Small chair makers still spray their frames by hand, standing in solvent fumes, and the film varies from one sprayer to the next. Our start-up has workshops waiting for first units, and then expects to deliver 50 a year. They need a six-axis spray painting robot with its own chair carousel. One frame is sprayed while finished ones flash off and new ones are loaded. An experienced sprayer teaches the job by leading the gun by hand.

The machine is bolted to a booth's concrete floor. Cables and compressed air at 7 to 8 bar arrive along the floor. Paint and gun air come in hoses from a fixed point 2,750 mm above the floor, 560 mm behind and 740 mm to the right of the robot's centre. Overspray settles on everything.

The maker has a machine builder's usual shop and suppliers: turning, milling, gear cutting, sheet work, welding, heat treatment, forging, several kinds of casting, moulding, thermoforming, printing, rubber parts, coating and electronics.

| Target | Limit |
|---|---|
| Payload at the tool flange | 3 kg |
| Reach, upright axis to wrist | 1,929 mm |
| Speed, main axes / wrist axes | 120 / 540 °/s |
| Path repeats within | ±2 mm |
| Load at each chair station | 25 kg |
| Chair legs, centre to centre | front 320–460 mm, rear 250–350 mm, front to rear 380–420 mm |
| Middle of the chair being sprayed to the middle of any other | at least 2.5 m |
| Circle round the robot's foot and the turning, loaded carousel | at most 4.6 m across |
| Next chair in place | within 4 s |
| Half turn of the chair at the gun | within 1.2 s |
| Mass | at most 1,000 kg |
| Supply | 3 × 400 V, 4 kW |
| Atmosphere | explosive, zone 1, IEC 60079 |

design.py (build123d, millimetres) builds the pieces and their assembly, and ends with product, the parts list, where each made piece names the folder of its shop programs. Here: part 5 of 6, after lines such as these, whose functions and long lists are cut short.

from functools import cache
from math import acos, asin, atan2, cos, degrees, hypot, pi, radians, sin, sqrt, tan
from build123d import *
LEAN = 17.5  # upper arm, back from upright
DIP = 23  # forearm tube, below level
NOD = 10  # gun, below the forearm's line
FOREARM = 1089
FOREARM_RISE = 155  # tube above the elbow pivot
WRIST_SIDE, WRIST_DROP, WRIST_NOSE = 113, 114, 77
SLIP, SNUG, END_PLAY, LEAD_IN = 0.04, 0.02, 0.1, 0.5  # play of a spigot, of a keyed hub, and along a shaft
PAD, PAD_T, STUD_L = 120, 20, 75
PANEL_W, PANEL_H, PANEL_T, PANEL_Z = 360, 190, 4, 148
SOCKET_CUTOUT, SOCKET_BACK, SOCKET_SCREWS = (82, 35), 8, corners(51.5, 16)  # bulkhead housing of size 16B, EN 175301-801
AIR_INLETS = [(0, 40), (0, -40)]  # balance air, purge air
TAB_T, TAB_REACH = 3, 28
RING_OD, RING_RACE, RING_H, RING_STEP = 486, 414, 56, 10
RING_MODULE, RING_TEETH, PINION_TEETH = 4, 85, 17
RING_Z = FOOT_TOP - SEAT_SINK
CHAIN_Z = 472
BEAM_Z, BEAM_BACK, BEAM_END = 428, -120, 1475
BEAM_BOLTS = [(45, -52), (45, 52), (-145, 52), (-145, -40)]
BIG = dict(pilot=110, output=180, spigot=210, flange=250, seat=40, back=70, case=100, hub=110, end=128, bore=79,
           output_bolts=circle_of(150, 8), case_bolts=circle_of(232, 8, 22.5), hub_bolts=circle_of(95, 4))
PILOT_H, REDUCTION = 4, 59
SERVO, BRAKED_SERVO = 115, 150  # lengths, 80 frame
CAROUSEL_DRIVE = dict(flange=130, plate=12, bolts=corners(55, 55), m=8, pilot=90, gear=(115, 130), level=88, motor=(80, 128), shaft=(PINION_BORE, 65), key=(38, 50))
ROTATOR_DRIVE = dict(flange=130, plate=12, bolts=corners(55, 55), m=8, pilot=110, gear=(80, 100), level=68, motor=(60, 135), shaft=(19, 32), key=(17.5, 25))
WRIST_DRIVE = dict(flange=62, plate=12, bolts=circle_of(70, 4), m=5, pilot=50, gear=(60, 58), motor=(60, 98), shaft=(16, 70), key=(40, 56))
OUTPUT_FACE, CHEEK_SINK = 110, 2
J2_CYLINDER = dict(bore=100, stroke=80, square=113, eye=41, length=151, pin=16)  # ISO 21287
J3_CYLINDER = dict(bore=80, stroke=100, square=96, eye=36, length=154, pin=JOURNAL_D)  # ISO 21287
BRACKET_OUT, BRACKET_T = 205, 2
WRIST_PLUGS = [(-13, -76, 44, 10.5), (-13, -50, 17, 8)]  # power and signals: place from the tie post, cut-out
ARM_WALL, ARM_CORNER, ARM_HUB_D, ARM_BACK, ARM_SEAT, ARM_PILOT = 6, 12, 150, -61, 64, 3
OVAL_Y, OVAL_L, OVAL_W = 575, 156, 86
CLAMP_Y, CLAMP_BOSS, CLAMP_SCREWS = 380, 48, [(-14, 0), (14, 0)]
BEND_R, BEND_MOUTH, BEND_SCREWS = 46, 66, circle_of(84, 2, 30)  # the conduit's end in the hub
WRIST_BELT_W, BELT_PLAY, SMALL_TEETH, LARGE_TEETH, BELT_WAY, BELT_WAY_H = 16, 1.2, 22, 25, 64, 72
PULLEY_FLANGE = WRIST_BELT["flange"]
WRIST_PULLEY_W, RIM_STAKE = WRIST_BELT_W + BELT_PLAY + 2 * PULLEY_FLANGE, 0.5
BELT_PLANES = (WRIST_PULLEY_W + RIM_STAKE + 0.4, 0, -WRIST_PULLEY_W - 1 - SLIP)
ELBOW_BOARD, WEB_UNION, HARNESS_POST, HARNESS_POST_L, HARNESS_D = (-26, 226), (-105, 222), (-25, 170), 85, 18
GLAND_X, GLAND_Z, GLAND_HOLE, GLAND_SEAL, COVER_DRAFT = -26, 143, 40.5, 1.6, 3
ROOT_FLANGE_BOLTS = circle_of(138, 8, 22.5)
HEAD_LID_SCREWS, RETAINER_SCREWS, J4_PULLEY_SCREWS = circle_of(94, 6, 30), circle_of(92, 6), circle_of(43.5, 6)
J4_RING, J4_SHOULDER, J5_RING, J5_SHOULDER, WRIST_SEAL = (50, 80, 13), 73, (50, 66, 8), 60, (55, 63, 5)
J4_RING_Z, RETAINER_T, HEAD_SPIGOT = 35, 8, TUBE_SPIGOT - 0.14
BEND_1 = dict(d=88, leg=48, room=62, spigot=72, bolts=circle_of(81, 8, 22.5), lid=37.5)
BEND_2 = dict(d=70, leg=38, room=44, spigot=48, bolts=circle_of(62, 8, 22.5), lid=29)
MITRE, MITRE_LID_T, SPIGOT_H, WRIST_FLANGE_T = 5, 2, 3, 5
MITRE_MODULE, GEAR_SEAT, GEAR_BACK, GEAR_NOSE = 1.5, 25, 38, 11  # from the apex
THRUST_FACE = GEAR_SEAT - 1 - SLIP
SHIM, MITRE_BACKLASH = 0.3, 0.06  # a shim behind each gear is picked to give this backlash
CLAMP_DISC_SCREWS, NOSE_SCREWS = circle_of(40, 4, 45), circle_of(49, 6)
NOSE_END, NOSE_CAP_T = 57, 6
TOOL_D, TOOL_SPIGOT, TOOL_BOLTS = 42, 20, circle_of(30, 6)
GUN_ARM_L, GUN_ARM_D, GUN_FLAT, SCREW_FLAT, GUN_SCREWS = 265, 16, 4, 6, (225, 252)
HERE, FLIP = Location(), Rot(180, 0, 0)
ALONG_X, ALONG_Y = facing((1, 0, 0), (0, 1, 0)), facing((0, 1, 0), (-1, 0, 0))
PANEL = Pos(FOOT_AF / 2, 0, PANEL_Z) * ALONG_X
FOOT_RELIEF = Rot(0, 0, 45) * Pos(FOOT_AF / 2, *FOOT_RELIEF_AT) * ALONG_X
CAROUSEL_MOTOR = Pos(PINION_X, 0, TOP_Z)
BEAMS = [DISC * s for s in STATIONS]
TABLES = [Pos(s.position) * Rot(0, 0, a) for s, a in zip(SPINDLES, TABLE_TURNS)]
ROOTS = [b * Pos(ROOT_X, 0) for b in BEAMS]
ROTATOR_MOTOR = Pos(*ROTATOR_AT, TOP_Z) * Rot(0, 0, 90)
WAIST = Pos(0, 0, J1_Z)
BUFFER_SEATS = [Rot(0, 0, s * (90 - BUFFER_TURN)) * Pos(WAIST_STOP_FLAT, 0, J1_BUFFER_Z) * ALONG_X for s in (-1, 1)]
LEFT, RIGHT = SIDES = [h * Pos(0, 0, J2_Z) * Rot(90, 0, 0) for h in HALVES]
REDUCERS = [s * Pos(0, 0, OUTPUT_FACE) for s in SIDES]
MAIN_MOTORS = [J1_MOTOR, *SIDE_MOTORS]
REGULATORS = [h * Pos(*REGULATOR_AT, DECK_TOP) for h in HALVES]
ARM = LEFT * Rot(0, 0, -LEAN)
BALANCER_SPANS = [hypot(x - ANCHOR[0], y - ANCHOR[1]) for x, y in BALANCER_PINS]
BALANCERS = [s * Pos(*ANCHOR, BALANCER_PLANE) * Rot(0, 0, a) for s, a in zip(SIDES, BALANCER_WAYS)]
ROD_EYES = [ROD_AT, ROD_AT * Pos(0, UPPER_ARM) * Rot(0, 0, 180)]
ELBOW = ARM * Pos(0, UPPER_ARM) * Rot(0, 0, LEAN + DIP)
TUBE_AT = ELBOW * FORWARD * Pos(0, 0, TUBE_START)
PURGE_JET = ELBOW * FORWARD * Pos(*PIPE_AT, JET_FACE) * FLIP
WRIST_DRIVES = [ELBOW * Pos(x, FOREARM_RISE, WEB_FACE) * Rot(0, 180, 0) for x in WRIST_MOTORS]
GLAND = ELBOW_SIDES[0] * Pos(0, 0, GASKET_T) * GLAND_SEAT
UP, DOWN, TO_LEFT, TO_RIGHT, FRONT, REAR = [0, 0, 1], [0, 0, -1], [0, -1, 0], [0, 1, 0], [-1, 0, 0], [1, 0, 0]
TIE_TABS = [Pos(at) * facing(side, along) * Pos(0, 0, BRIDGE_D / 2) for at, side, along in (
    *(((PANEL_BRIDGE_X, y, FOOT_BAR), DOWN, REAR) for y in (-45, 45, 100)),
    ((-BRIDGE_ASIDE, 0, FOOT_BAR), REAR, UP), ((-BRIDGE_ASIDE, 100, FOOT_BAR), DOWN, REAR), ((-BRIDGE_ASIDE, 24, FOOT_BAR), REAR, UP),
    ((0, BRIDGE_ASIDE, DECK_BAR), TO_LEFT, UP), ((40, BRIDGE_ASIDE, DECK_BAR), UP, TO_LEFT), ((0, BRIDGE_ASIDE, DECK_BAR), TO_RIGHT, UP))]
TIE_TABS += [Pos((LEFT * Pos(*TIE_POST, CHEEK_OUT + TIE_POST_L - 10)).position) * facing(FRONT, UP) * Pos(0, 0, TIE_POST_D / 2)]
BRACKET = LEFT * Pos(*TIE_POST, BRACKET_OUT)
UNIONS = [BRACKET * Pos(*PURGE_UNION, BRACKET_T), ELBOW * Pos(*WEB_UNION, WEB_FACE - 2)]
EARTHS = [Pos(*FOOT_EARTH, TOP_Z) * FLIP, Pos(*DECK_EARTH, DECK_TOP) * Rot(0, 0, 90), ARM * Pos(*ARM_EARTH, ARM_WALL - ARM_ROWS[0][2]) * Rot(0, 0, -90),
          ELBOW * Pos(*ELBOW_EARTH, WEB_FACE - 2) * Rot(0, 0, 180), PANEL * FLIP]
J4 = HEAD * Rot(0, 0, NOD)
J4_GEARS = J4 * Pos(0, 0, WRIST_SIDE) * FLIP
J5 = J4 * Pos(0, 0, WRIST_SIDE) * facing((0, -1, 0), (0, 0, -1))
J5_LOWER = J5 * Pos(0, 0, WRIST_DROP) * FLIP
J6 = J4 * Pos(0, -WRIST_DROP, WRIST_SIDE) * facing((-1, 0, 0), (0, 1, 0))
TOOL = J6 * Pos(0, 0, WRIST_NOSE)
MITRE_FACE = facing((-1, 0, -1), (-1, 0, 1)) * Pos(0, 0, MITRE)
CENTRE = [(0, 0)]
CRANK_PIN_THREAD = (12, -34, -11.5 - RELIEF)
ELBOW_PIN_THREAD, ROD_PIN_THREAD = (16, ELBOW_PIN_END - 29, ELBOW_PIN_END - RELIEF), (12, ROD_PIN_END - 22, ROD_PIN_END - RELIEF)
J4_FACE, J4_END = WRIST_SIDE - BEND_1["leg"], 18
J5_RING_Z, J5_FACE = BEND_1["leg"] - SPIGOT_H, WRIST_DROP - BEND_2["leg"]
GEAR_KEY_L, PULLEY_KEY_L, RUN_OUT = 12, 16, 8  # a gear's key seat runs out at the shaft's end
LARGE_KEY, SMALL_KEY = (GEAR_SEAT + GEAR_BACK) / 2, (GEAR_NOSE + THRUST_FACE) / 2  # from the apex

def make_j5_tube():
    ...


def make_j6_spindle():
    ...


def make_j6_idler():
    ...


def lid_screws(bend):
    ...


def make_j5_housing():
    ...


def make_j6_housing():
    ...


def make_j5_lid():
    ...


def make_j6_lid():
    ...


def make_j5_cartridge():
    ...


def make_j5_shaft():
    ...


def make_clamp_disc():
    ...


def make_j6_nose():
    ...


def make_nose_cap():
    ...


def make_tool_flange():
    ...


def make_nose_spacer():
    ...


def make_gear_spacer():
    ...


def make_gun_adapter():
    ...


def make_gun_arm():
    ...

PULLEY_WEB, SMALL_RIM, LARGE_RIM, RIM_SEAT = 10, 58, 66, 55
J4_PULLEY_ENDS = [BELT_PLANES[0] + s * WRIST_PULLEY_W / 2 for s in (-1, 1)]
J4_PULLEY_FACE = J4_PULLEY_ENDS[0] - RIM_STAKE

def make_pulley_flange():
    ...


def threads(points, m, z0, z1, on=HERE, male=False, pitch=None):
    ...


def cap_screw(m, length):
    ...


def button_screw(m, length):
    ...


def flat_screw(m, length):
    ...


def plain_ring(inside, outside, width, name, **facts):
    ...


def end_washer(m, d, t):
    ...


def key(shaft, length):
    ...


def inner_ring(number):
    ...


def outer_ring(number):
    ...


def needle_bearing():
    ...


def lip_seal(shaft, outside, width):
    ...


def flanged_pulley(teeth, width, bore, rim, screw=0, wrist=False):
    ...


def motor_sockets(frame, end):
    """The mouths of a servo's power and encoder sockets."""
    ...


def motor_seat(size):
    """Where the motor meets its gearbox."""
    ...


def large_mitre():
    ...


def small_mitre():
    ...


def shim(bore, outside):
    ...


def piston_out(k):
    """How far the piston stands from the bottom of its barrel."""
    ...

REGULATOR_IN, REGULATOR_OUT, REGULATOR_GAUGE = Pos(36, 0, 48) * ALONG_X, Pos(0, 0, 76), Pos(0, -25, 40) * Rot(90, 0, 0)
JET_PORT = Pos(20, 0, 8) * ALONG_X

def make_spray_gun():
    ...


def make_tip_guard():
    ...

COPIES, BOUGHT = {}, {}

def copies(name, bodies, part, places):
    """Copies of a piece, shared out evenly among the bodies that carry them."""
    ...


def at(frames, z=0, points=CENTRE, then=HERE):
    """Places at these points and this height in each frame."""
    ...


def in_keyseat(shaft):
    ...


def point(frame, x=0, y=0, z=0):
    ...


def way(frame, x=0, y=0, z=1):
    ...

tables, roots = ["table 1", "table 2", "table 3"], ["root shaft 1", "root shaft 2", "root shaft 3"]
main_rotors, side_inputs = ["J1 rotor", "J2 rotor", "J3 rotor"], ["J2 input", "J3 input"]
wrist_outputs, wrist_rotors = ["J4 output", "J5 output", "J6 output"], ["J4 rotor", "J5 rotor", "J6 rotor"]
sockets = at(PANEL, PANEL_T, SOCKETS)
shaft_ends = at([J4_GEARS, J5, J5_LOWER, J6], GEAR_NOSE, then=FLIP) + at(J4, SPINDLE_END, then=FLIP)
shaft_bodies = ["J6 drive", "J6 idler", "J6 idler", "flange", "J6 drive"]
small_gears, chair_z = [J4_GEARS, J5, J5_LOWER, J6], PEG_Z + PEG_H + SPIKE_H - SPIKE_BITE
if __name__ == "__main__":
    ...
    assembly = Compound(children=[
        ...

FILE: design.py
        *copies("Pulley flange", "wrist 1", make_pulley_flange(), at(J4, (J4_PULLEY_ENDS[0], J4_PULLEY_ENDS[1] - PULLEY_FLANGE))),  # Pulley flange
        *copies("J4 pulley screw", "wrist 1", flat_screw(3, 16), at(J4, J4_PULLEY_FACE, J4_PULLEY_SCREWS, FLIP)),  # J4 pulley screw
        *copies("J4 flange screw", "wrist 1", cap_screw(3, 10), at(J4, J4_FACE - WRIST_FLANGE_T, BEND_1["bolts"], FLIP)),  # J4 flange screw
        *copies("Tube bearing outer", "wrist 1", outer_ring(6805), at(J4, (J4_END, J4_FACE - 7))),  # Tube bearing outer
        *copies("Tube bearing inner", "J5 drive", inner_ring(6805), at(J4, (J4_END, J4_FACE - 7))),  # Tube bearing inner
        *copies("J5 tube", "J5 drive", make_j5_tube(), J4),  # J5 tube
        *copies("J5 pulley", "J5 drive", flanged_pulley(LARGE_TEETH, WRIST_PULLEY_W, 22, LARGE_RIM, wrist=True), at(J4, BELT_PLANES[1])),  # J5 pulley
        *copies("J5 pulley key", "J5 drive", key(22, PULLEY_KEY_L), at(J4, BELT_PLANES[1], then=in_keyseat(22))),  # J5 pulley key
        *copies("J6 spindle", "J6 drive", make_j6_spindle(), J4),  # J6 spindle
        *copies("J6 pulley", "J6 drive", flanged_pulley(LARGE_TEETH, WRIST_PULLEY_W, 10 + SNUG, LARGE_RIM, wrist=True), at(J4, BELT_PLANES[2])),  # J6 pulley
        *copies("J6 pulley key", "J6 drive", key(10, PULLEY_KEY_L), at(J4, BELT_PLANES[2], then=in_keyseat(10))),  # J6 pulley key
        *copies("J6 idler", "J6 idler", make_j6_idler(), J5),  # J6 idler
        *copies("Large mitre gear", ["J5 drive", "wrist 2"], large_mitre(), [J4_GEARS, J5]),  # Large mitre gear
        *copies("Small mitre gear", ["J6 drive", "J6 idler", "J6 idler", "flange"], small_mitre(), small_gears),  # Small mitre gear
        *copies("Large gear key", ["J5 drive", "wrist 2"], key(22, GEAR_KEY_L), at([J4_GEARS, J5], LARGE_KEY, then=in_keyseat(22))),  # Large gear key
        *copies("Small gear key", shaft_bodies[:4], key(10, GEAR_KEY_L), at(small_gears, SMALL_KEY, then=in_keyseat(10))),  # Small gear key
        *copies("Large shim", ["J5 drive", "wrist 2"], shim(22, 30), at([J4_GEARS, J5], GEAR_BACK - SHIM)),  # Large shim
        *copies("Small shim", shaft_bodies[:4], shim(10, 16), at(small_gears, THRUST_FACE - SHIM)),  # Small shim
        *copies("Needle bearing", ["J5 drive", "wrist 2"], needle_bearing(), at(J4, -WRIST_PULLEY_W / 2) + at([J4_GEARS, J5, J5_LOWER], GEAR_SEAT)),  # Needle bearing
        *copies("Thrust washer", ["J6 drive", "J6 idler"], plain_ring(10.1, 24, 1, "bronze thrust washer 10 x 24 x 1", material="phosphor bronze"), at(J4, BELT_PLANES[2] + WRIST_PULLEY_W / 2) + at([J4_GEARS, J5, J5_LOWER], THRUST_FACE)),  # Thrust washer
        *copies("J5 housing", "wrist 1", make_j5_housing(), J5),  # J5 housing
        *copies("J5 lid", "wrist 1", make_j5_lid(), J5 * MITRE_FACE),  # J5 lid
        *copies("J6 housing", "wrist 2", make_j6_housing(), J6),  # J6 housing
        *copies("J6 lid", "wrist 2", make_j6_lid(), J6 * MITRE_FACE),  # J6 lid
        *copies("Mitre lid screw", ["wrist 1", "wrist 2"], button_screw(3, 6), at(J5 * MITRE_FACE, MITRE_LID_T, lid_screws(BEND_1)) + at(J6 * MITRE_FACE, MITRE_LID_T, lid_screws(BEND_2))),  # Mitre lid screw
        *copies("J5 cartridge", "wrist 1", make_j5_cartridge(), J5),  # J5 cartridge
        *copies("Cartridge screw", "wrist 1", cap_screw(3, 10), at(J5, BEND_1["leg"] + WRIST_FLANGE_T, BEND_1["bolts"])),  # Cartridge screw
        *copies("J5 shaft", "wrist 2", make_j5_shaft(), J5),  # J5 shaft
        *copies("Clamp disc", "wrist 2", make_clamp_disc(), at(J5, J5_RING_Z, then=FLIP)),  # Clamp disc
        *copies("Clamp disc screw", "wrist 2", flat_screw(3, 10), at(J5, J5_RING_Z - 3, CLAMP_DISC_SCREWS, FLIP)),  # Clamp disc screw
        *copies("J5 flange screw", "wrist 2", cap_screw(3, 10), at(J5, J5_FACE - WRIST_FLANGE_T, BEND_2["bolts"], FLIP)),  # J5 flange screw
        *copies("J6 nose", "wrist 2", make_j6_nose(), J6),  # J6 nose
        *copies("Nose screw", "wrist 2", cap_screw(3, 10), at(J6, BEND_2["leg"] + WRIST_FLANGE_T, BEND_2["bolts"])),  # Nose screw
        *copies("Nose cap", "wrist 2", make_nose_cap(), at(J6, NOSE_END)),  # Nose cap
        *copies("Nose cap screw", "wrist 2", cap_screw(3, 12), at(J6, NOSE_END + NOSE_CAP_T, NOSE_SCREWS)),  # Nose cap screw
        *copies("Nose seal", "wrist 2", lip_seal(28, 35, 4), at(J6, NOSE_END + 2)),  # Nose seal
        *copies("Nose bearing outer", "wrist 2", outer_ring(6805), at(J6, (BEND_2["leg"], NOSE_END - 7))),  # Nose bearing outer
        *copies("Nose bearing inner", "flange", inner_ring(6805), at(J6, (BEND_2["leg"], NOSE_END - 7))),  # Nose bearing inner
        *copies("Nose spacer", "flange", make_nose_spacer(), at(J6, BEND_2["leg"] + 7)),  # Nose spacer
        *copies("Gear spacer", "flange", make_gear_spacer(), J6),  # Gear spacer
        *copies("Tool flange", "flange", make_tool_flange(), J6),  # Tool flange
        *copies("Gear washer", shaft_bodies, end_washer(4, 12, 1), shaft_ends),  # Gear washer
        *copies("Gear screw", shaft_bodies, button_screw(4, 8), at(shaft_ends, 1)),  # Gear screw
        *copies("Gun adapter", "flange", make_gun_adapter(), TOOL),  # Gun adapter
        *copies("Gun arm", "flange", make_gun_arm(), TOOL),  # Gun arm
        *copies("Tool screw", "flange", cap_screw(6, 16), at(TOOL, 10, TOOL_BOLTS)),  # Tool screw
        *copies("Spray gun", "flange", make_spray_gun(), TOOL),  # Spray gun
        *copies("Tip guard", "flange", make_tip_guard(), TOOL),  # Tip guard
        *copies("Gun screw", "flange", cap_screw(5, 16), at(TOOL * ALONG_X, -SCREW_FLAT, [(0, z) for z in GUN_SCREWS], FLIP)),  # Gun screw
    ])

    # ======== Pieces that the shop makes
    GREEN, BLACK = "#57a639 paint", "#1d1d1f paint"  # RAL 6018, RAL 9005
    S235, S355, C45, CRMO = "mild steel S235", "structural steel S355", "steel C45", "alloy steel 42CrMo4"
    ALU, ALU_SHEET, ALU_CAST = "aluminium 6061-T6", "aluminium 5052-H32", "aluminium A356"
    made = [
        (S235, GREEN, ["Foot sole", "Foot pan", "Foot wall", "Rear wall", "Foot top", "Foot collar", "Tie bridge", "Tie tab", "Socket panel", "Service lid", "Centre pad", "Beam sole", "Beam post", "Beam", "Tip plate", "Jack lug", "Beam lid",
                       "Neck flange", "Deck", "Cheek", "Tie post", "Plug bracket", "Slot floor", "Turret shell", "Rear shell", "Turret rim", "Slot lid"]),
        (S355, GREEN, ["Carousel disc", "Flange plate", "Neck", "Stop dog", "Waist stop", "Shoulder stop", "Anchor boss", "Balance lever", "Crank", "Crank pin"]),
        (S235, "zinc steel", ["Floor pad", "Fixture frame", "Fixture tray", "Fixture rail", "Rail guide", "Lock ring", "Motor plate"]),
        (C45, "blackened steel", ["Root housing", "Root shaft", "Drum axle", "Axle spacer", "Axle collar", "Elbow bush", "Elbow spacer", "Nose spacer", "Gear spacer"]),
        (CRMO, "blackened steel", ["Carousel pinion", "Rotator tongue", "Root fork", "Crank journal", "Elbow pin", "Rod pin", "Rod bush", "J5 tube", "J5 shaft"]),
        ("stainless steel 303", "stainless steel", ["J4 shaft", "Tool flange"]),
        ("hardened shaft steel", "steel", ["J6 spindle", "J6 idler"]),
        ("stainless steel 304", "stainless steel", ["Pulley flange", "Clamp disc", "Gun adapter", "Gun arm"]),
        ("cast iron", GREEN, ["Robot base"]),
        (ALU_CAST, GREEN, ["Upper arm", "Elbow housing"]),
        (ALU_CAST, BLACK, ["Wrist head", "J5 housing", "J6 housing"]),
        (ALU, GREEN, ["Rod tube", "Rod eye", "Pivot cap", "Forearm root", "Forearm tube", "Forearm collar", "Hose stay"]),
        (ALU, "black anodised", ["Drum", "Table hub", "Peg", "Ring retainer", "J5 cartridge", "J6 nose", "Nose cap", "J4 pulley"]),
        (ALU, "aluminium", ["Fixture cap", "Peg foot", "Peg block", "Short spacer", "Long spacer", "Purge pipe", "J1 input pulley", "Shoulder input pulley"]),
        (ALU_SHEET, GREEN, ["Arm cap", "Forearm hatch"]),
        (ALU_SHEET, BLACK, ["Head lid", "J5 lid", "J6 lid"]),
        ("brass C360", "brass", ["Knob collar"]),
        ("acetal (POM)", "black plastic", ["Chain shoe", "Chain glide", "Waist guard", "Shoulder guard"]),
        ("ABS", BLACK, ["Shoulder cover", "Motor cover", "Belt cover"]),  # under a conductive two-pack polyurethane that bears the thinners
        ("rubber NBR", "black rubber", ["Rod wiper", "Rod gaiter"]),
        ("foam", "black rubber", ["Shoulder gasket", "Elbow gasket"]),  # closed-cell nitrile
        ("FR4", "green", ["Encoder board"]),
    ]
    pieces = {name: {"folder": name.lower().replace(" ", "_"), "material": material, "finish": finish} for material, finish, names in made for name in names} | BOUGHT
    pieces["Floor pad"]["threads"] = threads(CENTRE, 16, 0, PAD_T)
    pieces["J4 pulley"]["set"] = True
    pieces["Rod gaiter"]["flexible"] = True
    for name, (m, tip, end) in (("Crank pin", CRANK_PIN_THREAD), ("Rod pin", ROD_PIN_THREAD), ("Elbow pin", ELBOW_PIN_THREAD)):
        pieces[name]["threads"] = threads(CENTRE, m, end, tip, male=True)
    bodies = {}
    for name, (body, _) in COPIES.items():
        bodies.setdefault(body, []).append(name)

    def every(*names):
        """The copies of these pieces; a name with a number or an @ stands for itself."""
        return [c for name in names for c in ([name] if name in COPIES or name[0] == "@" else [c for c in COPIES if c.rpartition("-")[0] == name])]

    def share(name, k, of):
        """The copies of a piece that belong to the k-th of several like groups."""
        names = every(name)
        return names[k * len(names) // of:(k + 1) * len(names) // of]

    def joined(how, *pairs):
        """Each copy of the more numerous piece is joined to its own copy of the other."""
        out = []
        for a, b in pairs:
            many, few = sorted((every(a), every(b)), key=len, reverse=True)
            out += [[c, few[k * len(few) // len(many)], how] for k, c in enumerate(many)]
        return out

    joins = [
        # MAG welds in steel, TIG in aluminium and stainless; those round the purged space run unbroken
        # Foot, neck, turret and crank are stress relieved at 580 C; only then are the seats of the base and the reducers cut
        *joined("weld", *((wall, plate) for wall in ("Foot wall", "Rear wall") for plate in ("Foot sole", "Foot top")), ("Foot wall", "Rear wall"),
                ("Centre pad", "Foot top"), ("Foot collar", "Foot top"), ("Tie bridge-1", "Foot top"), ("Tie bridge-2", "Foot top"),
                ("Beam post", "Beam sole"), ("Beam", "Beam post"), ("Tip plate", "Beam"), ("Jack lug", "Tip plate"), ("Fixture tray", "Fixture frame"), ("Rail guide", "Fixture rail"),
                ("Neck flange", "Neck"), ("Stop dog", "Neck"),
                ("Cheek", "Deck"), ("Anchor boss", "Cheek"), ("Shoulder stop", "Cheek"), ("Slot floor", "Cheek"), ("Tie post", "Cheek-1"), ("Plug bracket", "Tie post"), ("Tie bridge-3", "Deck"),
                *((shell, other) for shell in ("Turret shell", "Rear shell") for other in ("Deck", "Cheek", "Slot floor", "Turret rim")), ("Turret shell", "Rear shell"),
                *zip(every("Tie tab"), 3 * ["Tie bridge-2"] + 3 * ["Tie bridge-1"] + 3 * ["Tie bridge-3"] + ["Tie post"]),
                ("Crank pin", "Crank"), ("Rod eye", "Rod tube"), ("Forearm root", "Forearm tube"), ("Forearm collar", "Forearm tube"), ("Hose stay", "Forearm tube"), ("Gun arm", "Gun adapter")),
        *joined("press", ("Root bearing inner", "Root shaft"), ("Drum bearing outer", "Drum"), ("Rod bearing outer", "Rod eye"), ("Elbow bearing outer", "Elbow housing"),
                ("Tube bearing inner", "J5 tube"), ("Nose bearing inner", "Tool flange"),
                ("Table dowel", "Table hub"), ("Beam dowel", "Carousel disc"), ("Pad dowel", "Centre pad"), ("Base dowel", "Robot base"), ("Neck dowel", "Neck"), ("Fork stop", "Upper arm"), ("Waist stop", "Flange plate"),
                ("Wrist seal-1", "Ring retainer"), ("Wrist seal-2", "J5 cartridge"), ("Nose seal", "Nose cap"),
                *zip(every("Needle bearing"), ("J5 tube", "J5 tube", "J5 shaft", "J5 shaft")),
                *zip(every("Eye bush", "Journal bush"), ("J2 balancer barrel", "J2 balancer rod", "J3 balancer barrel", "J3 balancer rod"))),
        *joined("press", ("Neck seal", "Neck"), ("Shoulder buffer", "Shoulder stop"), ("Fork buffer", "Fork stop")),  # stretched on
        # Retaining compound seals the pipe, and takes the play out of the wrist's keyed hubs, as a press would close the needle bearings under them
        *joined("glue", ("Purge pipe", "Elbow housing"), *zip(every("Small mitre gear", "J6 pulley"), ("J6 spindle", "J6 idler", "J6 idler", "Tool flange", "J6 spindle")),
                *zip(every("Large mitre gear", "Large gear key", "J5 pulley"), ("J5 tube", "J5 shaft") * 3)),
        *joined("glue", ("Disc seal", "Foot collar")),
        *joined("stake", ("J4 pulley", "Pulley flange-1"), ("J4 pulley", "Pulley flange-2")),
        *joined("snap", ("Oval trim", "Upper arm")),
        *[[chair, spike, "rests"] for k, chair in enumerate(every("Stained chair", "Raw chair")) for spike in share("Spike", k, 3)],
    ]

    # ======== Joints: J2 is positive forward, J3 and J4 downward
    def hinge(name, on, frame, moves=None, **more):
        return {"name": name, "type": "hinge", "on": on, "moves": moves or name, "at": point(frame), "axis": way(frame), **more}

    bent = round(LEAN + DIP - degrees(atan2(FOREARM_RISE, FOREARM)), 1)  # J3 below its zero
    # J3 is the angle between the links: the controller turns the crank with J2 to hold it. Buffers lie 1 to 1.5 degrees past the ranges of J1, J2 and J3.
    joints = [
        hinge("J1", "foot", WAIST * Pos(0, 0, 45), "turret", range=[-120, 120]),
        hinge("J2", "turret", REDUCERS[0] * Pos(0, 0, 45), "upper arm", range=[LEAN - 70, LEAN + 70]),
        hinge("J3", "upper arm", ELBOW, "forearm", range=[-60 - bent, 50 - bent]),
        hinge("J4", "forearm", J4 * Pos(0, 0, J4_RING_Z + J4_RING[2] / 2), "wrist 1", range=[-360 - NOD, 360 - NOD]),
        hinge("J5", "wrist 1", J5 * Pos(0, 0, J5_RING_Z + 4), "wrist 2", range=[-360, 360]),
        hinge("J6", "wrist 2", J6 * Pos(0, 0, 48), "flange", range=[-360, 360]),
        hinge("carousel", "foot", Pos(0, 0, RING_Z + RING_H / 2)),
        *[hinge(name, "carousel", t * Pos(0, 0, CHAIN_Z)) for name, t in zip(tables, TABLES)],
        *[hinge(name, "carousel", r * Pos(0, 0, 390)) for name, r in zip(roots, ROOTS)],
        hinge("carousel output", "foot", CAROUSEL_MOTOR),
        hinge("carousel rotor", "foot", CAROUSEL_MOTOR * motor_seat(CAROUSEL_DRIVE)),
        hinge("rotator", "foot", ROTATOR_MOTOR),
        hinge("rotator rotor", "foot", ROTATOR_MOTOR * motor_seat(ROTATOR_DRIVE)),
        hinge("crank", "turret", LEFT * Pos(0, 0, -OUTPUT_FACE - 45)),
        hinge("rod", "forearm", ROD_EYES[1]),
        *[hinge(name, "turret", frame * Pos(0, 0, 45)) for name, frame in zip(["J1 input"] + side_inputs, [WAIST] + REDUCERS)],
        *[hinge(name, "turret", frame) for name, frame in zip(main_rotors, MAIN_MOTORS)],
        *[hinge(f"{axis} barrel", "turret", frame) for axis, frame in zip(("J2", "J3"), BALANCERS)],
        *[{"name": f"{axis} piston", "type": "slide", "on": f"{axis} barrel", "moves": f"{axis} piston", "at": point(BALANCERS[k], 150), "axis": way(BALANCERS[k], 1, 0, 0),
           "range": [-piston_out(k), size["stroke"] - piston_out(k)]} for k, (axis, size) in enumerate((("J2", J2_CYLINDER), ("J3", J3_CYLINDER)))],
        *[hinge(name, "forearm", frame) for names in (wrist_outputs, wrist_rotors) for name, frame in zip(names, WRIST_DRIVES)],
        hinge("J5 drive", "wrist 1", J4 * Pos(0, 0, 40)),
        hinge("J6 drive", "J5 drive", J4 * Pos(0, 0, 40)),
        hinge("J6 idler", "wrist 2", J5 * Pos(0, 0, WRIST_DROP / 2)),
    ]
    stops = [{"joint": j["name"], "at": end, "between": [f"{j['name'][:2]} balancer rod-1", f"{j['name'][:2]} balancer barrel-1"]} for j in joints if j["type"] == "slide" for end in j["range"]]
    loops = [{"between": ["rod", "crank"], "at": point(ROD_EYES[0]), "axis": way(LEFT)},
             {"between": ["J2 piston", "upper arm"], "at": point(BALANCERS[0], BALANCER_SPANS[0]), "axis": way(LEFT)},
             {"between": ["J3 piston", "crank"], "at": point(BALANCERS[1], BALANCER_SPANS[1]), "axis": way(LEFT)}]

    def couple(follows, drive, ratio, a, b, **more):
        return {"follows": follows, "drive": drive, "ratio": ratio, "between": [a, b], **more}

    def belted(follows, drive, a, b, belt):
        return {"follows": follows, "drive": drive, "between": [a, b], "belt": belt}

    couples = [
        couple("J1 input", "J1", REDUCTION, "J1 reducer input-1", "J1 reducer output-1", unit=True),
        couple("J2 input", "J2", -REDUCTION, "Shoulder reducer input-1", "Shoulder reducer output-1", unit=True),
        couple("J3 input", "crank", REDUCTION, "Shoulder reducer input-2", "Shoulder reducer output-2", unit=True),
        belted("J1 rotor", "J1 input", "Motor pulley-1", "J1 input pulley-1", "J1 belt-1"),
        belted("J2 rotor", "J2 input", "Motor pulley-2", "Shoulder input pulley-1", "Shoulder belt-1"),
        belted("J3 rotor", "J3 input", "Motor pulley-3", "Shoulder input pulley-2", "Shoulder belt-2"),
        couple("J5 drive", "J5", 1, "Large mitre gear-1", "Large mitre gear-2"),
        couple("J6 idler", "J6", 1, "Small mitre gear-3", "Small mitre gear-4"),
        couple("J6 drive", "J6 idler", 1, "Small mitre gear-1", "Small mitre gear-2"),
        *[belted(f"J{k + 4} output", drive, f"Wrist motor pulley-{k + 1}", f"J{k + 4} pulley-1", f"J{k + 4} belt-1") for k, drive in enumerate(("J4", "J5 drive", "J6 drive"))],
        *[couple(f"J{k + 4} rotor", f"J{k + 4} output", 32, f"Wrist rotor-{k + 1}", f"Wrist output-{k + 1}", unit=True) for k in range(3)],
        couple("carousel output", "carousel", RING_TEETH / PINION_TEETH, "Carousel pinion-1", "Slewing inner ring-1"),
        couple("carousel rotor", "carousel output", 80, "Carousel rotor-1", "Carousel output-1", unit=True),
        *[belted(tables[k], roots[k], f"Tip sprocket-{k + 1}", f"Root sprocket-{k + 1}", f"Beam chain-{k + 1}") for k in range(3)],
        couple("rotator rotor", "rotator", 20, "Rotator rotor-1", "Rotator output-1", unit=True),
    ]
    followers = [{"joint": root, "between": [f"Root fork-{k + 1}", "Rotator tongue-1", "Lock ring-1"], "pushed": True} for k, root in enumerate(roots)]
    # 2.4 N m x 147.5 x 0.8 on the main axes. Wrist, carousel and rotator are limited in their drives to spare their belts, gears and chains; the supplier must still confirm the wrist belts, J4's for a steady 17 N m.
    # The balancers carry the weight: J2's at 4.8 bar and J3's at 4.7 bar leave 20 N m. Without air the brakes hold 3.2 N m x 147.5.
    # The carousel's brake, 1.3 N m x 400, stops its 320 kg m2 within 11 degrees.
    drives = [
        {"joint": "J1", "by": ["J1 motor-1", "J1 motor rotor-1"], "rated": 280, "peak": 840, "speed": 120},
        {"joint": "J2", "by": ["Shoulder motor-1", "Shoulder motor rotor-1"], "rated": 280, "peak": 840, "speed": 120, "brake": True},
        {"joint": "J3", "by": ["Shoulder motor-2", "Shoulder motor rotor-2"], "rated": 280, "peak": 840, "speed": 120, "brake": True, "with": "J2"},
        {"joint": "J4", "by": ["Wrist gearmotor-1", "Wrist rotor-1"], "rated": 17, "peak": 19, "speed": 540, "brake": True},
        {"joint": "J5", "by": ["Wrist gearmotor-2", "Wrist rotor-2"], "rated": 11, "peak": 16, "speed": 540, "brake": True, "with": "J4"},
        {"joint": "J6", "by": ["Wrist gearmotor-3", "Wrist rotor-3"], "rated": 7, "peak": 10, "speed": 540, "brake": True, "with": "J5"},
        {"joint": "carousel", "by": ["Carousel gearmotor-1", "Carousel rotor-1"], "rated": 500, "peak": 800, "speed": 45, "brake": True},
        {"joint": "rotator", "by": ["Rotator gearmotor-1", "Rotator rotor-1"], "rated": 20, "peak": 33, "speed": 870, "brake": True},  # 60 N m and 290 degrees a second at the table
    ]

    # ======== Order of assembly
    def put(*names, side=None, travel=80):
        """Steps that bring these copies in from a side; without one, each comes along its own z, or against it for -1."""
        ways = {}
        for c in every(*names):
            ways.setdefault(tuple(side if isinstance(side, list) else way(COPIES[c][1], z=side or 1)), []).append(c)
        return [{"put": cs, "from": list(w), "travel": travel} for w, cs in ways.items()]

    def each(*names, side=None, travel=80):
        return [step for name in names for step in put(name, side=side, travel=travel)]

    def led(names, *moves):
        """A step along several straight moves, from the place outward."""
        return [{"put": every(*names), "path": [[round(v * length, 3) for v in w] for w, length in moves]}]

    def threaded(*names):
        return [{"put": [c], "in_place": "threaded"} for c in every(*names)]

    def group(name, first, *steps):
        return [{"group": name, "steps": [{"put": every(*first)}, *(s for some in steps for s in some)]}]

    def bearing(name, number):
        return f"{name} inner-{number}", f"{name} outer-{number}"

    def earth_point(n, travel):
        return each(f"Earth lock washer-{n}", f"Earth screw-{n}", travel=travel)

    def keyed(its_key, wheel):
        return led([its_key], (way(COPIES[its_key][1]), 4), (way(COPIES[wheel][1]), -100)) + put(wheel, side=-1)

    def mitre(size, n):
        return put(f"{size} shim-{n}", side=-1) + keyed(f"{size} gear key-{n}", f"{size} mitre gear-{n}")

    def on_shaft_end(n, wheel=None):
        return (wheel or mitre("Small", n)) + each(f"Gear washer-{n}", f"Gear screw-{n}")

    def station(k):
        """Root shaft, beam, drum and fixture of one station, each built aside."""
        n, own = k + 1, lambda name: share(name, k, 3)
        return [
            group(f"root shaft {n}", own("Root shaft"), put(*bearing("Root bearing", 2 * n - 1), side=DOWN), put(*bearing("Root bearing", 2 * n)), put(*own("Root key"))),
            group(f"root {n}", own("Root housing"), put(f"@root shaft {n}", side=UP, travel=160), put(*own("Root circlip"))),
            group(f"beam weldment {n}", own("Beam sole"), each(*own("Beam post"), *own("Beam")), each(*own("Tip plate"), *own("Jack lug"), side=DOWN)),
            group(f"beam {n}", [f"@beam weldment {n}"], *(put(*own(name), side=way(BEAMS[k], 1, 0, 0), travel=far) for name, far in (("Chain glide", BEAM_END), ("Chain shoe", 130))),
                  put(*own("Glide screw"), *own("Shoe screw"))),
            group(f"jack {n}", own("Jack screw"), put(*own("Jack nut"), side=-1)),
            group(f"drum {n}", own("Drum"), put(*bearing("Drum bearing", 2 * n - 1)), put(*own("Drum axle")), put(*bearing("Drum bearing", 2 * n)),
                  each(*own("Drum circlip"), *own("Tip sprocket"), *own("Table hub")), put(*own("Drum screw")), put(*own("Table dowel"))),
            group(f"rail {n}", own("Fixture rail"), put(*own("Rail guide"))),
            group(f"fixture {n}", own("Fixture frame"), put(*own("Fixture tray")), put(f"@rail {n}", side=UP), put(*own("Knob collar")), put(*own("Slot nut"), side=DOWN), put(*own("Star knob")),
                  put(*own("Peg foot"), *own("Peg block")), put(*own("Peg")), put(*own("Peg screw"), *own("Spike"))),
        ]

    def motor_set(k, *motor):
        return group(f"motor {k + 1}", motor, put(f"Motor plate-{k + 1}"), put(*share("Motor screw", k, 3), travel=170), put(f"Motor key-{k + 1}"), put(f"Motor pulley-{k + 1}"), put(f"Motor set screw-{k + 1}"))

    along_arm, forward, down_j5, out_j6 = way(ARM, 0, 1, 0), way(TUBE_AT), way(J5), way(J6)
    up_j5, back_j6 = way(J5, z=-1), way(J6, z=-1)
    # Screws are zinc plated, 8.8 or better, those of the reducers black 12.9, and all go in with medium threadlocker; cover screws are turned until the foam is 2 thick.
    # The pan, lids, caps, flanges and the hatch lie on liquid gasket; gears, chains, forks and roller rings are greased; the nose spacer is faced to suit its bearings.
    # The wrist's motors are drawn back in their slots until each strand pulls 300 N on J4, 250 N on J5 and 170 N on J6.
    # Neck, turret, foot and crank have their seats cut after welding and stress relief. The motor cover is threaded on the wrist harness before its plugs go on, and the conduit is pushed home last.
    order = [step for steps in [
        put("Floor pad"), each("Levelling stud", "Levelling nut"),
        group("foot top", ["Foot top"], put("Centre pad", "Tie bridge-1", "Tie bridge-2"), put(*every("Tie tab")[:6])),
        group("foot shell", ["Foot sole"], each("Foot wall", "Rear wall", travel=260), each("@foot top", "Foot collar", side=UP, travel=120)),
        group("panel", ["Socket panel"], each("Panel socket", "Socket screw", "Air inlet", "Purge inlet", "Air inlet nut", "Interlock socket", "Interlock socket nut"), earth_point(5, 40)),
        group("carousel drive", ["Carousel gearmotor", "Carousel output", "Carousel rotor"], each("Carousel key", "Carousel pinion", "Pinion set screw")),
        group("rotator drive", ["Rotator gearmotor", "Rotator output", "Rotator rotor"], each("Rotator key", "Rotator tongue", "Tongue set screw")),
        group("foot", ["@foot shell"], put("Slewing outer ring", "Slewing inner ring"), put("Slewing screw", travel=50), each("Lock ring", "Lock ring screw"), earth_point(1, 260),
              each("Home sensor", "Sensor nut-1"), led(["Sensor nut-2"], (DOWN, 60), (FRONT, 120), (DOWN, 250)),
              put("Relief valve-2"), led(["Relief valve nut-2"], (way(FOOT_RELIEF), -90), (DOWN, 150)), put("Foot pan", side=DOWN), put("Pan screw"), put("Disc seal", side=UP)),
        put("@foot", side=UP), each("Foot washer", "Foot nut"), put("@panel", side=REAR), put(*every("Panel screw")[:6]),
        *(steps for k in range(3) for steps in station(k)),
        group("disc", ["Carousel disc"], put("Beam dowel"), each("@root 1", "@root 2", "@root 3", side=UP), put("Root screw", travel=150), put("Root fork", side=DOWN),
              each("Root sprocket", "Root washer", "Root end screw", "Home flag")),
        put("@disc", side=UP), put("Disc screw"),
        each("@beam 1", "@beam 2", "@beam 3", side=UP, travel=140),
        *(led([screw], (UP, 34), (way(BEAMS[k], 0, y, 0), 45), (UP, 200)) for k in range(3) for screw, (_, y) in zip(share("Beam screw", k, 3), BEAM_BOLTS)),
        each("Axle spacer", "@drum 1", "@drum 2", "@drum 3", side=UP), each("Axle collar", "Axle washer", "Axle screw"), threaded("Beam chain"), *(put(f"@jack {k + 1}", side=way(BEAMS[k], -1, 0, 0)) for k in range(3)),
        put("Beam lid", side=UP, travel=180), put("Beam lid screw", travel=12),
        each("Pad dowel", "Robot base", "Base screw", "Base dowel", travel=220),
        group("waist", ["Flange plate"], each("Waist stop", "Waist guard"), put("J1 reducer output", "J1 reducer case", "J1 reducer input", travel=200), put("J1 output screw")),
        put("@waist", side=UP), put("Flange screw"),
        led(["@carousel drive"], (DOWN, 68), (FRONT, 480)), led(["Carousel motor screw"], (DOWN, 155), (FRONT, 480)),
        led(["@rotator drive"], (DOWN, 35), (TO_RIGHT, 380)), led(["Rotator motor screw"], (DOWN, 125), (TO_RIGHT, 260)),
        group("neck", ["Neck"], each("Stop dog", "Neck flange", "Neck dowel", side=UP, travel=100), put("Neck seal", side=DOWN)),
        *(group(f"cheek {k + 1}", [f"Cheek-{k + 1}"], put(f"Anchor boss-{k + 1}", *share("Shoulder stop", k, 2), side=-1)) for k in range(2)),
        group("turret weldment", ["Deck"], put("Tie bridge-3"), each("@cheek 1", "@cheek 2", side=UP), each("Tie post", "Plug bracket", travel=100), put(*every("Tie tab")[6:]), put("Slot floor", side=FRONT, travel=500),
              put("Turret shell", side=FRONT, travel=320), put("Rear shell", side=REAR, travel=320), put("Turret rim")),
        group("turret", ["@turret weldment"], put("Drain plug"), put("@neck", side=DOWN), each("Neck screw", "Lifting plug", "Purge union-1"), led(["Union nut-1"], (TO_RIGHT, 20), (FRONT, 60), (TO_LEFT, 150))),
        put("@turret", side=UP, travel=160), *(led([screw], (UP, 75), (TO_LEFT if y > 0 else TO_RIGHT, abs(y) - 40), (UP, 700)) for screw, (_, y) in zip(every("Deck screw"), BIG["case_bolts"])),
        *(led([buffer], (way(seat), 15), (side, 250)) for buffer, seat, side in zip(every("J1 buffer"), BUFFER_SEATS, (TO_LEFT, TO_RIGHT))),
        led(["J1 input pulley"], (UP, 42), (TO_LEFT, 60), (FRONT, 40), (TO_LEFT, 300)),
        *(led([screw], (UP, 48), (FRONT, x + 60), (TO_LEFT, 400)) for screw, (x, _) in zip(every("Input pulley screw"), BIG["hub_bolts"])),
        motor_set(0, "J1 motor", "J1 motor rotor"), motor_set(1, "Shoulder motor-1", "Shoulder motor rotor-1"), motor_set(2, "Shoulder motor-2", "Shoulder motor rotor-2"),
        put("Short spacer"), led(["@motor 1"], (UP, 40), (TO_RIGHT, 200)), put("J1 plate screw"), threaded("J1 belt"),
        put("Shoulder buffer", side=-1, travel=30), put("Shoulder reducer case", "Shoulder reducer output", "Shoulder reducer input", travel=160), put("Reducer screw"),
        group("crank", ["Crank"], put("Crank pin", side=TO_LEFT)),
        led(["@crank"], (TO_LEFT, 30), (UP, 300)), put("Crank screw", travel=100),
        led(["Shoulder guard"], (TO_RIGHT, 140), (UP, 300)), led(["Balance lever"], (TO_RIGHT, 30), (UP, 300)),
        group("J2 balancer", ["J2 balancer barrel", "J2 balancer rod"], put("Eye bush-1", "Eye bush-2")), group("J3 balancer", ["J3 balancer barrel", "J3 balancer rod"], put("Eye bush-3", "Journal bush")),
        led(["@J2 balancer"], (FRONT, 35), (TO_RIGHT, 64), (way(BALANCERS[0], 1, 0, 0), 240), (UP, 550)),
        led(["@J3 balancer"], (REAR, 35), (TO_LEFT, 64), (way(BALANCERS[1], 1, 0, 0), 320), (UP, 550)),
        led(["Balancer pin-1"], (TO_RIGHT, 110), (UP, 750)), led(["Balancer pin-3"], (TO_LEFT, 110), (FRONT, 35), (UP, 750)),
        threaded("Rod gaiter", "Gaiter clip", "Rod wiper"),  # gaiter and wiper are stretched over the rod's eye; the clip is closed through the cheek's opening
        put("Balancer pin-2", travel=45), put("Crank journal", side=-1, travel=45), led(["Slot lid-1"], (UP, 8), (FRONT, 300)), led(["Slot lid-2"], (UP, 8), (REAR, 300)),
        *(led(share("Slot lid screw", k, 2), (UP, 14), (outward, 400)) for k, outward in enumerate((FRONT, REAR))),
        group("upper arm", ["Upper arm"], led(["Conduit clamp"], (TO_LEFT, 2), (along_arm, OVAL_Y - CLAMP_Y), (TO_LEFT, 130)), led(["Conduit bend"], (TO_RIGHT, 11), (along_arm, -15), (TO_RIGHT, 140)),
              each("Conduit clamp screw", "Conduit bend screw", "Oval trim", "Arm cap", "Arm cap screw", "Rod pad", "Rod pad screw", travel=150),
              put("Fork buffer", side=way(ARM, 1, 0, 0)), put("Fork stop", travel=160), earth_point(3, 160)),
        led(["@upper arm"], (TO_RIGHT, ARM_PILOT + 0.2), (along_arm, 300)), put("Arm screw", travel=130),
        put("Shoulder input pulley"), put(*share("Input pulley screw", 1, 3), *share("Input pulley screw", 2, 3)), put("Journal screw", travel=170),
        put("Long spacer"), put("@motor 2", side=TO_LEFT, travel=230), put("@motor 3", side=TO_RIGHT, travel=230), put("Shoulder plate screw", travel=100), threaded("Shoulder belt"),
        *(led(share(name, k, 2), (UP, 30), (outward, 150)) for name in ("Regulator", "Regulator screw") for k, outward in enumerate((TO_LEFT, TO_RIGHT))),
        each("Pressure gauge", "Relief valve-1"), led(["Relief valve nut-1"], (FRONT, 40), (TO_RIGHT, 150)), earth_point(2, 20),
        put(*share("Board standoff", 0, 2), travel=20), put("Encoder board-1", travel=20), put(*share("Board screw", 0, 2), travel=20),
        group("rod weldment", ["Rod tube"], put("Rod eye-1", side=way(ARM, 0, -1, 0)), put("Rod eye-2", side=along_arm)),
        group("rod", ["@rod weldment"], *(put(*bearing("Rod bearing", n)) for n in (1, 2, 3, 4)), put("Rod circlip")),
        put("@rod", side=TO_LEFT, travel=55),
        *(group(f"wrist drive {n}", [f"Wrist gearmotor-{n}", f"Wrist output-{n}", f"Wrist rotor-{n}"], put(f"Wrist motor key-{n}")) for n in (1, 2, 3)),
        group("elbow", ["Elbow housing"], put(*bearing("Elbow bearing", 1), travel=140), put("Elbow spacer", travel=140), put(*bearing("Elbow bearing", 2)), put("Elbow circlip"),
              put(*share("Board standoff", 1, 2)), put("Encoder board-2"), put(*share("Board screw", 1, 2)), earth_point(4, 80), each("Purge union-2", "Union nut-2", "Harness post", travel=140),
              each("@wrist drive 1", "@wrist drive 2", "@wrist drive 3", side=TO_LEFT, travel=140), each("Wrist motor washer", "Wrist motor screw", "Harness clip", "Harness clip screw", travel=140),
              *(put(f"Wrist motor pulley-{n}", travel=140) + put(f"Wrist set screw-{n}", travel=20) for n in (3, 2, 1)),
              led(["Purge jet"], (way(PURGE_JET), 8), (TO_RIGHT, 100))),
        put("@elbow", side=along_arm, travel=120), put("Elbow bush"), put("Elbow pin", travel=210), each("Elbow washer", "Elbow nut", "Pivot cap", "Pivot cap screw"),
        each("Rod bush", "Rod pin", travel=130), each("Rod washer", "Rod nut", travel=30),
        group("forearm", ["Forearm tube"], put("Forearm root", side=-1), put("Forearm collar", side=-1), put("Hose stay")),
        put("@forearm", side=forward), *(led([screw], (forward, 30), (way(TUBE_AT, x, y, 0), 300)) for screw, (x, y) in zip(every("Forearm screw"), ROOT_FLANGE_BOLTS)),
        put("Purge pipe", travel=FOREARM),
        group("nose cap", ["Nose cap"], put("Nose seal")),
        group("tool flange", ["Tool flange"], put("@nose cap", side=back_j6), put(*bearing("Nose bearing", 2), side=-1), put("Nose spacer", side=-1), put(*bearing("Nose bearing", 1), side=-1)),
        group("nose", ["J6 nose"], put("@tool flange", side=out_j6), put("Nose cap screw"), put("Gear spacer", side=-1), on_shaft_end(4)),
        group("cartridge", ["J5 cartridge"], put(*bearing("J5 roller ring", 1), side=-1), put("Wrist seal-2")),
        group("wrist 2", ["J5 shaft"], put("Needle bearing-3", "Needle bearing-4", side=-1), put("J6 idler", travel=110), put("Thrust washer-4", side=-1), on_shaft_end(3),
              put("J6 housing", side=down_j5), put("J5 flange screw"), put("@cartridge", side=up_j5), each("Clamp disc", "Clamp disc screw"),
              mitre("Large", 2), put("Thrust washer-3", side=-1), on_shaft_end(2)),
        group("J5 tube", ["J5 tube"], put("Needle bearing-1", "Needle bearing-2", side=-1), put(*bearing("Tube bearing", 1), side=-1), put(*bearing("Tube bearing", 2))),
        group("wrist 1", ["J4 shaft"], put("@J5 tube", side=TO_RIGHT), put("J6 spindle", travel=130), mitre("Large", 1), put("Thrust washer-2", side=-1),
              on_shaft_end(1), put("J5 housing", side=TO_LEFT), put("J4 flange screw"),
              put("@wrist 2", side=down_j5),
              *(led([screw], (down_j5, 14), (way(J5, 0, y, 0), 60)) for screw, (_, y) in zip(every("Cartridge screw"), BEND_1["bolts"])),
              put("@nose", side=out_j6), put("Nose screw"), each("J5 lid", "J6 lid", "Mitre lid screw", travel=20)),
        group("retainer", ["Ring retainer"], put("Wrist seal-1")),
        group("J4 pulley", ["J4 pulley"], put("Pulley flange-1", side=-1), put("Pulley flange-2")),
        group("wrist", ["Wrist head"], put(*bearing("J4 roller ring", 1)), put("@retainer", side=TO_LEFT), put("Retainer screw"),
              put("@wrist 1", side=TO_LEFT, travel=100), put("@J4 pulley", side=TO_RIGHT, travel=100), put("J4 pulley screw"), keyed("J5 pulley key-1", "J5 pulley-1"), put("Thrust washer-1", side=-1),
              on_shaft_end(5, keyed("J6 pulley key-1", "J6 pulley-1"))),
        put("@wrist", side=forward), put("Collar screw", travel=20), threaded("J4 belt", "J5 belt", "J6 belt"),
        group("motor cover", ["Motor cover"], each("Gland seal", "Conduit gland", "Gland nut", travel=30), put("Elbow gasket-1", side=-1)),
        each("Head lid", "Head lid screw"), put("Forearm hatch", side=way(TUBE_AT, 1, 0, 0)), each("Hatch screw", "Hose eye"),
        put("@motor cover", side=TO_LEFT, travel=130), each("Elbow gasket-2", "Belt cover", "Elbow cover screw"),
        each("Shoulder gasket", "Shoulder cover", "Shoulder cover screw", "Service lid", travel=100), put(*every("Panel screw")[6:]),
        group("gun arm", ["Gun adapter"], put("Gun arm")),
        put("@gun arm", side=out_j6), put("Tool screw"), put("Spray gun", "Tip guard", side=out_j6), put("Gun screw", travel=22), each("Hose clip post", "Hose clip", "Hose clip screw"),
        each("@fixture 1", "@fixture 2", "@fixture 3", side=UP), each("Fixture cap", "Fixture screw", "Stained chair", "Raw chair"),
    ] for step in steps]

    # ======== Wiring
    # The cabinet (3 x 400 V, 4 kW) with its breaker, eight servo drives, stop chain, purge unit, isolating amplifiers and valves stands outside the booth and is left out; the leads end at the foot's five sockets.
    # Each drive guards its motor and wires against short circuit and overload. Every motor, the panel, foot, turret, upper arm and elbow have an earth wire of their own.
    # The stop chain is of IEC 60204-1 category 1: the drives brake, then are cut and the brakes fall. J1 has no brake; when its drive is cut or fails, a relay shorts its windings.
    # The purge unit (IEC 60079-2, pxb) switches every pole of these, and the encoders' data pairs; nothing in the machine stores a charge, as the encoders count turns without a cell:
    # 400 V from the drives:  J1, J2, J3 and carousel 2.2 A (6.6 peak) on 0.75 mm2; J4, J5, J6 0.8 A and rotator 1.3 A on 0.5 mm2; power sockets
    # 24 V, 3 A, from the drives' brake outputs:  J2, J3 and carousel 0.45 A, J4 to J6 and rotator 0.3 A; power sockets
    # 5 V, 1 A, from the drives' encoder ports:  J1 to J3 through the turret's board, J4 to J6 through the elbow's, carousel and rotator directly; signal sockets
    # Only intrinsically safe circuits (IEC 60079-11, ia) are live before the purge or outside it. They have blue screened cables, ties and a socket of their own, with the screens earthed in the cabinet:
    # 8.2 V, 8 mA, from seven NAMUR isolating amplifiers:  both balancers' gauge switches, both purge outlets' pressure and flow switches, and the carousel's home sensor; interlock socket
    # Every lead in the turret ends in a plug, a lug or a push-in fitting, so that J1's belt comes off over both trunks.
    # Balance air, 7 to 8 bar:  from the upper inlet to the two regulators, and on to the rod sides of the balancers, whose other sides breathe
    # Purge air, 150 l/min, has one way:  from the lower inlet by hose, jet and pipe into the wrist head; back through the forearm, the belt room, the web's vents, the motor room and the conduit into the turret.
    # Half leaves there, and half through the base's duct and the foot. Power is given after 12 minutes, five changes of air, and only while both outlets report pressure and flow
    # and the feed stands above 4 bar: a kinked hose stops the flow, and one that is off lets the feed's pressure fall.
    def socket(on, by, frame, **more):
        return {"on": on, "by": by, "at": point(frame), "out": way(frame), "row": way(frame, 1, 0, 0), **more}

    def panel_socket(n):
        return socket(f"Panel socket-{n}", "heavy-duty 42", sockets[n - 1] * Pos(0, 0, -SOCKET_BACK) * FLIP, amps=10, keyed="coding pins", fitted_in_place=True)

    def lead_through(frame, *points):
        return [point(frame, *p) for p in points]

    geared = lambda size: (*size["motor"], motor_seat(size))
    servos = {"J1": ("J1 motor-1", 80, SERVO, HERE), **{f"J{n + 1}": (f"Shoulder motor-{n}", 80, BRAKED_SERVO, HERE) for n in (1, 2)},
              **{f"J{n + 3}": (f"Wrist gearmotor-{n}", *geared(WRIST_DRIVE)) for n in (1, 2, 3)},
              "CAR": ("Carousel gearmotor-1", *geared(CAROUSEL_DRIVE)), "ROT": ("Rotator gearmotor-1", *geared(ROTATOR_DRIVE))}

    def motor_plug(axis, encoder=False):
        copy, frame, length, seat = servos[axis]
        return socket(copy, ("Mini-Fit 2x3", "Micro-Fit 2x3")[encoder], COPIES[copy][1] * seat * motor_sockets(frame, -length)[encoder], keyed="numbered sleeves")

    def motor_wires(axis, slot, mm2, amps, brake=0, to=None, to_slot=0):
        leads = [(phase, f"{mm2} mm2 flex 600 V {colour}", amps * (phase != "PE")) for phase, colour in (("U", "brown"), ("V", "black"), ("W", "grey"), ("PE", "green-yellow"))]
        leads += [("BRAKE+", "0.25 mm2 flex 600 V red", brake), ("BRAKE-", "0.25 mm2 flex 600 V blue", brake)] if brake else []
        return [[net if net == "PE" else f"{axis}_{net}", f"power.{6 * slot + k + 1}", f"{to or axis}.{6 * to_slot + k + 1}", size, load] for k, (net, size, load) in enumerate(leads)]

    COLOURS = ["brown", "white", "green", "yellow", "grey", "pink", "blue", "red", "black", "violet"]

    def paired(start, end, nets, first=1, amps=0.08):
        """A screened cable of twisted pairs. The first pair feeds the encoders, and the screen's drain wire has a pin at each end; it is earthed in the cabinet and at each board."""
        feed = " 0.34 mm2" if amps > 0.1 else ""
        return {"kind": f"{len(nets)}x0.14 screened robot cable", "from": start, "to": end,
                "cores": [[net, str(first + k), str(k + 1), *((COLOURS[k] + feed, amps) if k < 2 else (COLOURS[k], 0.02))] for k, net in enumerate(nets)]}

    def bus(*axes):
        return ["+5V>VIN", "GND", *(f"{axis}_SD_{side}>SD{n + 1}_{side}" for n, axis in enumerate(axes) for side in "PN"), "SCREEN"]

    def earth(n):
        return {"on": f"Earth screw-{n}", "by": "ring M5", "at": point(EARTHS[n - 1]), "out": way(EARTHS[n - 1], 1, 0, 0), "row": way(EARTHS[n - 1])}

    def earth_wires(*pins):
        return [["PE", f"power.{pin}", end, "1 mm2 flex green-yellow"] for pin, end in pins]

    def wrist_plug(k, side, mates):
        """The trunk to the wrist parts here, so that the belts of J1 and J2 come off over it."""
        return socket("Plug bracket-1", ("Mini-Fit 2x10", "Micro-Fit 2x5")[k], BRACKET * Pos(*WRIST_PLUGS[k][:2], BRACKET_T / 2) * side, mates=mates)

    def encoder_nets(pair):
        return ["+5V", "GND", "SCREEN", f"{pair}_P", f"{pair}_N"]

    def safe_cable(end, first, *circuits):
        """A pair for each Ex i circuit, and the screen's drain wire."""
        nets = [f"{name}{side}" for name in circuits for side in "+-"] + ["EXI_SCREEN"]
        return {"kind": f"{len(nets)}x0.25 screened robot cable 600 V blue", "from": "socket", "to": end, "cores": [[net, str(first + k), str(k + 1), COLOURS[k], 0.01] for k, net in enumerate(nets)]}

    def union(n, side):
        return socket(f"Purge union-{n}", "fitting", UNIONS[n - 1] * (Pos(0, 0, 12) if side > 0 else Pos(0, 0, -16) * FLIP))

    def hose(start, end, d=6, bore=4, kind="blue PU"):
        return {"kind": f"{kind} hose {d}x{bore}", "d": d, "from": start, "to": end}

    def encoder_leads(name, board, axes, after, motors_after, holds, runs):
        return {"name": name, "after": after, "holds": holds, "runs": runs,
                "ends": {**{axis: motor_plug(axis, True) | {"after": motors_after} for axis in axes}, **{f"in{n}": {"board": board, "ref": f"J{n + 1}", "keyed": "numbered sleeves"} for n in (1, 2, 3)}},
                "cables": [paired(f"in{n + 1}", axis, encoder_nets(f"SD{n + 1}")) for n, axis in enumerate(axes)]}

    def braided(*via):
        return {"via": list(via), "cover": "braid"}

    def tied(n, across):
        tab = TIE_TABS[n - 1]
        return {"tie": f"Tie tab-{n}", "at": point(tab, TAB_REACH, 0, TAB_T + across / 2), "along": way(tab, 1, 0, 0)}

    wrist_bus = bus("J6", "J5", "J4")
    harnesses = [
        {"name": "Arm", "after": "Hatch screw-4",
         "ends": {"power": panel_socket(1), "signals": panel_socket(3), **{f"J{n}": motor_plug(f"J{n}") for n in (1, 2, 3)}, "turret": {"board": "Encoder board-1", "ref": "J1"},
                  "wrist power": wrist_plug(0, FLIP, "Wrist.power"), "wrist signals": wrist_plug(1, FLIP, "Wrist.signals"), "foot earth": earth(1), "deck earth": earth(2), "panel earth": earth(5),
                  **{name.lower(): socket(f"{name} inlet-1", "fitting", PANEL * Pos(*AIR_INLETS[k], PANEL_T - 22) * FLIP, pitch=9) for k, name in enumerate(("Air", "Purge"))}, "union": union(1, -1),
                  **{f"regulator {n}": socket(f"Regulator-{n}", "fitting", REGULATORS[n - 1] * REGULATOR_IN) for n in (1, 2)}},
         "holds": {"panel": tied(1, 28), "foot": tied(4, 28), "deck": tied(7, 28)},
         "runs": [braided("power", 155, "panel"), ["signals", 158, "panel"], ["air", 200, "panel"], ["purge", 205, "panel"], ["panel", 195, [200, -62, 190], "foot earth"], ["power", 160, "panel earth"],
                  braided("panel", 365, [110, -25, 120], [30, -5, 115], "foot", 565, "deck"),
                  braided("deck", 220, [-15, 35, 815], [-12, 85, 770], "J1"), braided("deck", 185, [20, -35, 792], [55, -88, 770], "J2"), braided("deck", 220, [-25, 30, 815], [-48, 88, 775], "J3"),
                  ["deck", 360, [15, -50, 810], [35, -125, 785], [45, -190, 725], "turret"],
                  ["deck", 325, [12, -45, 788], [10, -130, 745], [-35, -195, 690], "regulator 1"], ["deck", 335, [15, 50, 800], [45, 130, 770], [58, 195, 705], "regulator 2"],
                  braided("deck", 224, [20, -55, 795], [18, -140, 807], "wrist power"), ["deck", 236, [28, -55, 805], [22, -140, 830], "wrist signals"],
                  ["deck", 290, [0, -40, 780], [0, -115, 735], [-10, -155, 665], "deck earth"], ["deck", 245, [30, -55, 818], [32, -130, 848], "union"]],
         "wires": [*earth_wires((42, "foot earth.1"), (41, "panel earth.1"), (40, "deck earth.1"), (39, "wrist power.20"), (38, "wrist power.19")), *motor_wires("J1", 0, 0.75, 2.2),
                   *(w for n in (2, 3) for w in motor_wires(f"J{n}", n - 1, 0.75, 2.2, 0.45)), *(w for n in (4, 5, 6) for w in motor_wires(f"J{n}", n - 1, 0.5, 0.8, 0.3, "wrist power", n - 4))],
         "cables": [paired("signals", "turret", bus("J1", "J2", "J3"), 1, 0.24), paired("signals", "wrist signals", [net.split(">")[0] for net in wrist_bus], 11, 0.24),
                    hose("air", "regulator 1", 8, 6), hose("air", "regulator 2", 8, 6), hose("purge", "union")]},
        {"name": "Wrist", "after": "Hatch screw-4",
         "ends": {"power": wrist_plug(0, HERE, "Arm.wrist power"), "signals": wrist_plug(1, HERE, "Arm.wrist signals"), **{f"J{n}": motor_plug(f"J{n}") for n in (4, 5, 6)},
                  "elbow": {"board": "Encoder board-2", "ref": "J1", "after": "Board screw-8"}, "arm earth": earth(3), "elbow earth": earth(4),
                  "union": union(1, 1), "web": union(2, 1) | {"after": "Union nut-2"}},
         "holds": {"post": tied(10, 17), "bend": {"by": "Conduit bend-1", "at": point(ARM, 0, BEND_MOUTH - 9), "along": along_arm}, "clamp": {"by": "Conduit clamp-1", "at": point(ARM, 0, CLAMP_Y), "along": along_arm},
                   "gland": {"by": "Conduit gland-1", "at": point(GLAND, z=25), "along": way(GLAND, z=-1)},
                   "fork": {"by": "Harness clip-1", "at": point(ELBOW, HARNESS_POST[0], HARNESS_POST[1] + 12, GLAND_Z), "along": way(ELBOW, 0, 1, 0)}},
         "runs": [["signals", 130, [14, -268, 850], "post"], ["clamp", 160, point(ARM, 0, 470, -42), "arm earth"], ["fork", 165, *lead_through(ELBOW, (15, 225, 115), (38, 232, 70)), "elbow earth"],
                  ["union", 115, [22, -270, 860], "post"], ["fork", 170, *lead_through(ELBOW, (-50, 226, 128), (-95, 224, 105)), "web"],
                  braided("power", 150, [14, -270, 830], "post", 504, [5, -305, 1015], *lead_through(ARM, (0, 0, 245), (0, 0, 90), (0, 14, 14)), "bend"),
                  {"via": ["bend", 326, "clamp", 685, *lead_through(ARM, (-5, 490, 0), (5, 575, 58), (70, 690, 135), (35, 820, 144)), "gland"], "cover": "conduit 36"},
                  braided("gland", 142, "fork"), ["fork", 135, point(ELBOW, -16, 232, 112), "elbow"],
                  braided("fork", 100, point(ELBOW, -48, 228, 147), "J4"), braided("fork", 100, point(ELBOW, -3, 228, 152), "J5"),
                  braided("fork", 190, *lead_through(ELBOW, (5, 218, 134), (75, 230, 135)), "J6")],
         "wires": [*earth_wires((20, "arm earth.1"), (19, "elbow earth.1")), *(w for n in (4, 5, 6) for w in motor_wires(f"J{n}", n - 4, 0.5, 0.8, 0.3))],
         "cables": [paired("signals", "elbow", wrist_bus, 1, 0.24), hose("union", "web")]},
        {"name": "Jet hose", "after": "Purge jet-1", "ends": {"web": union(2, -1), "jet": socket("Purge jet-1", "fitting", PURGE_JET * JET_PORT)},
         "runs": [["web", 88, point(ELBOW, -112, 211, -26), "jet"]], "cables": [hose("web", "jet")]},
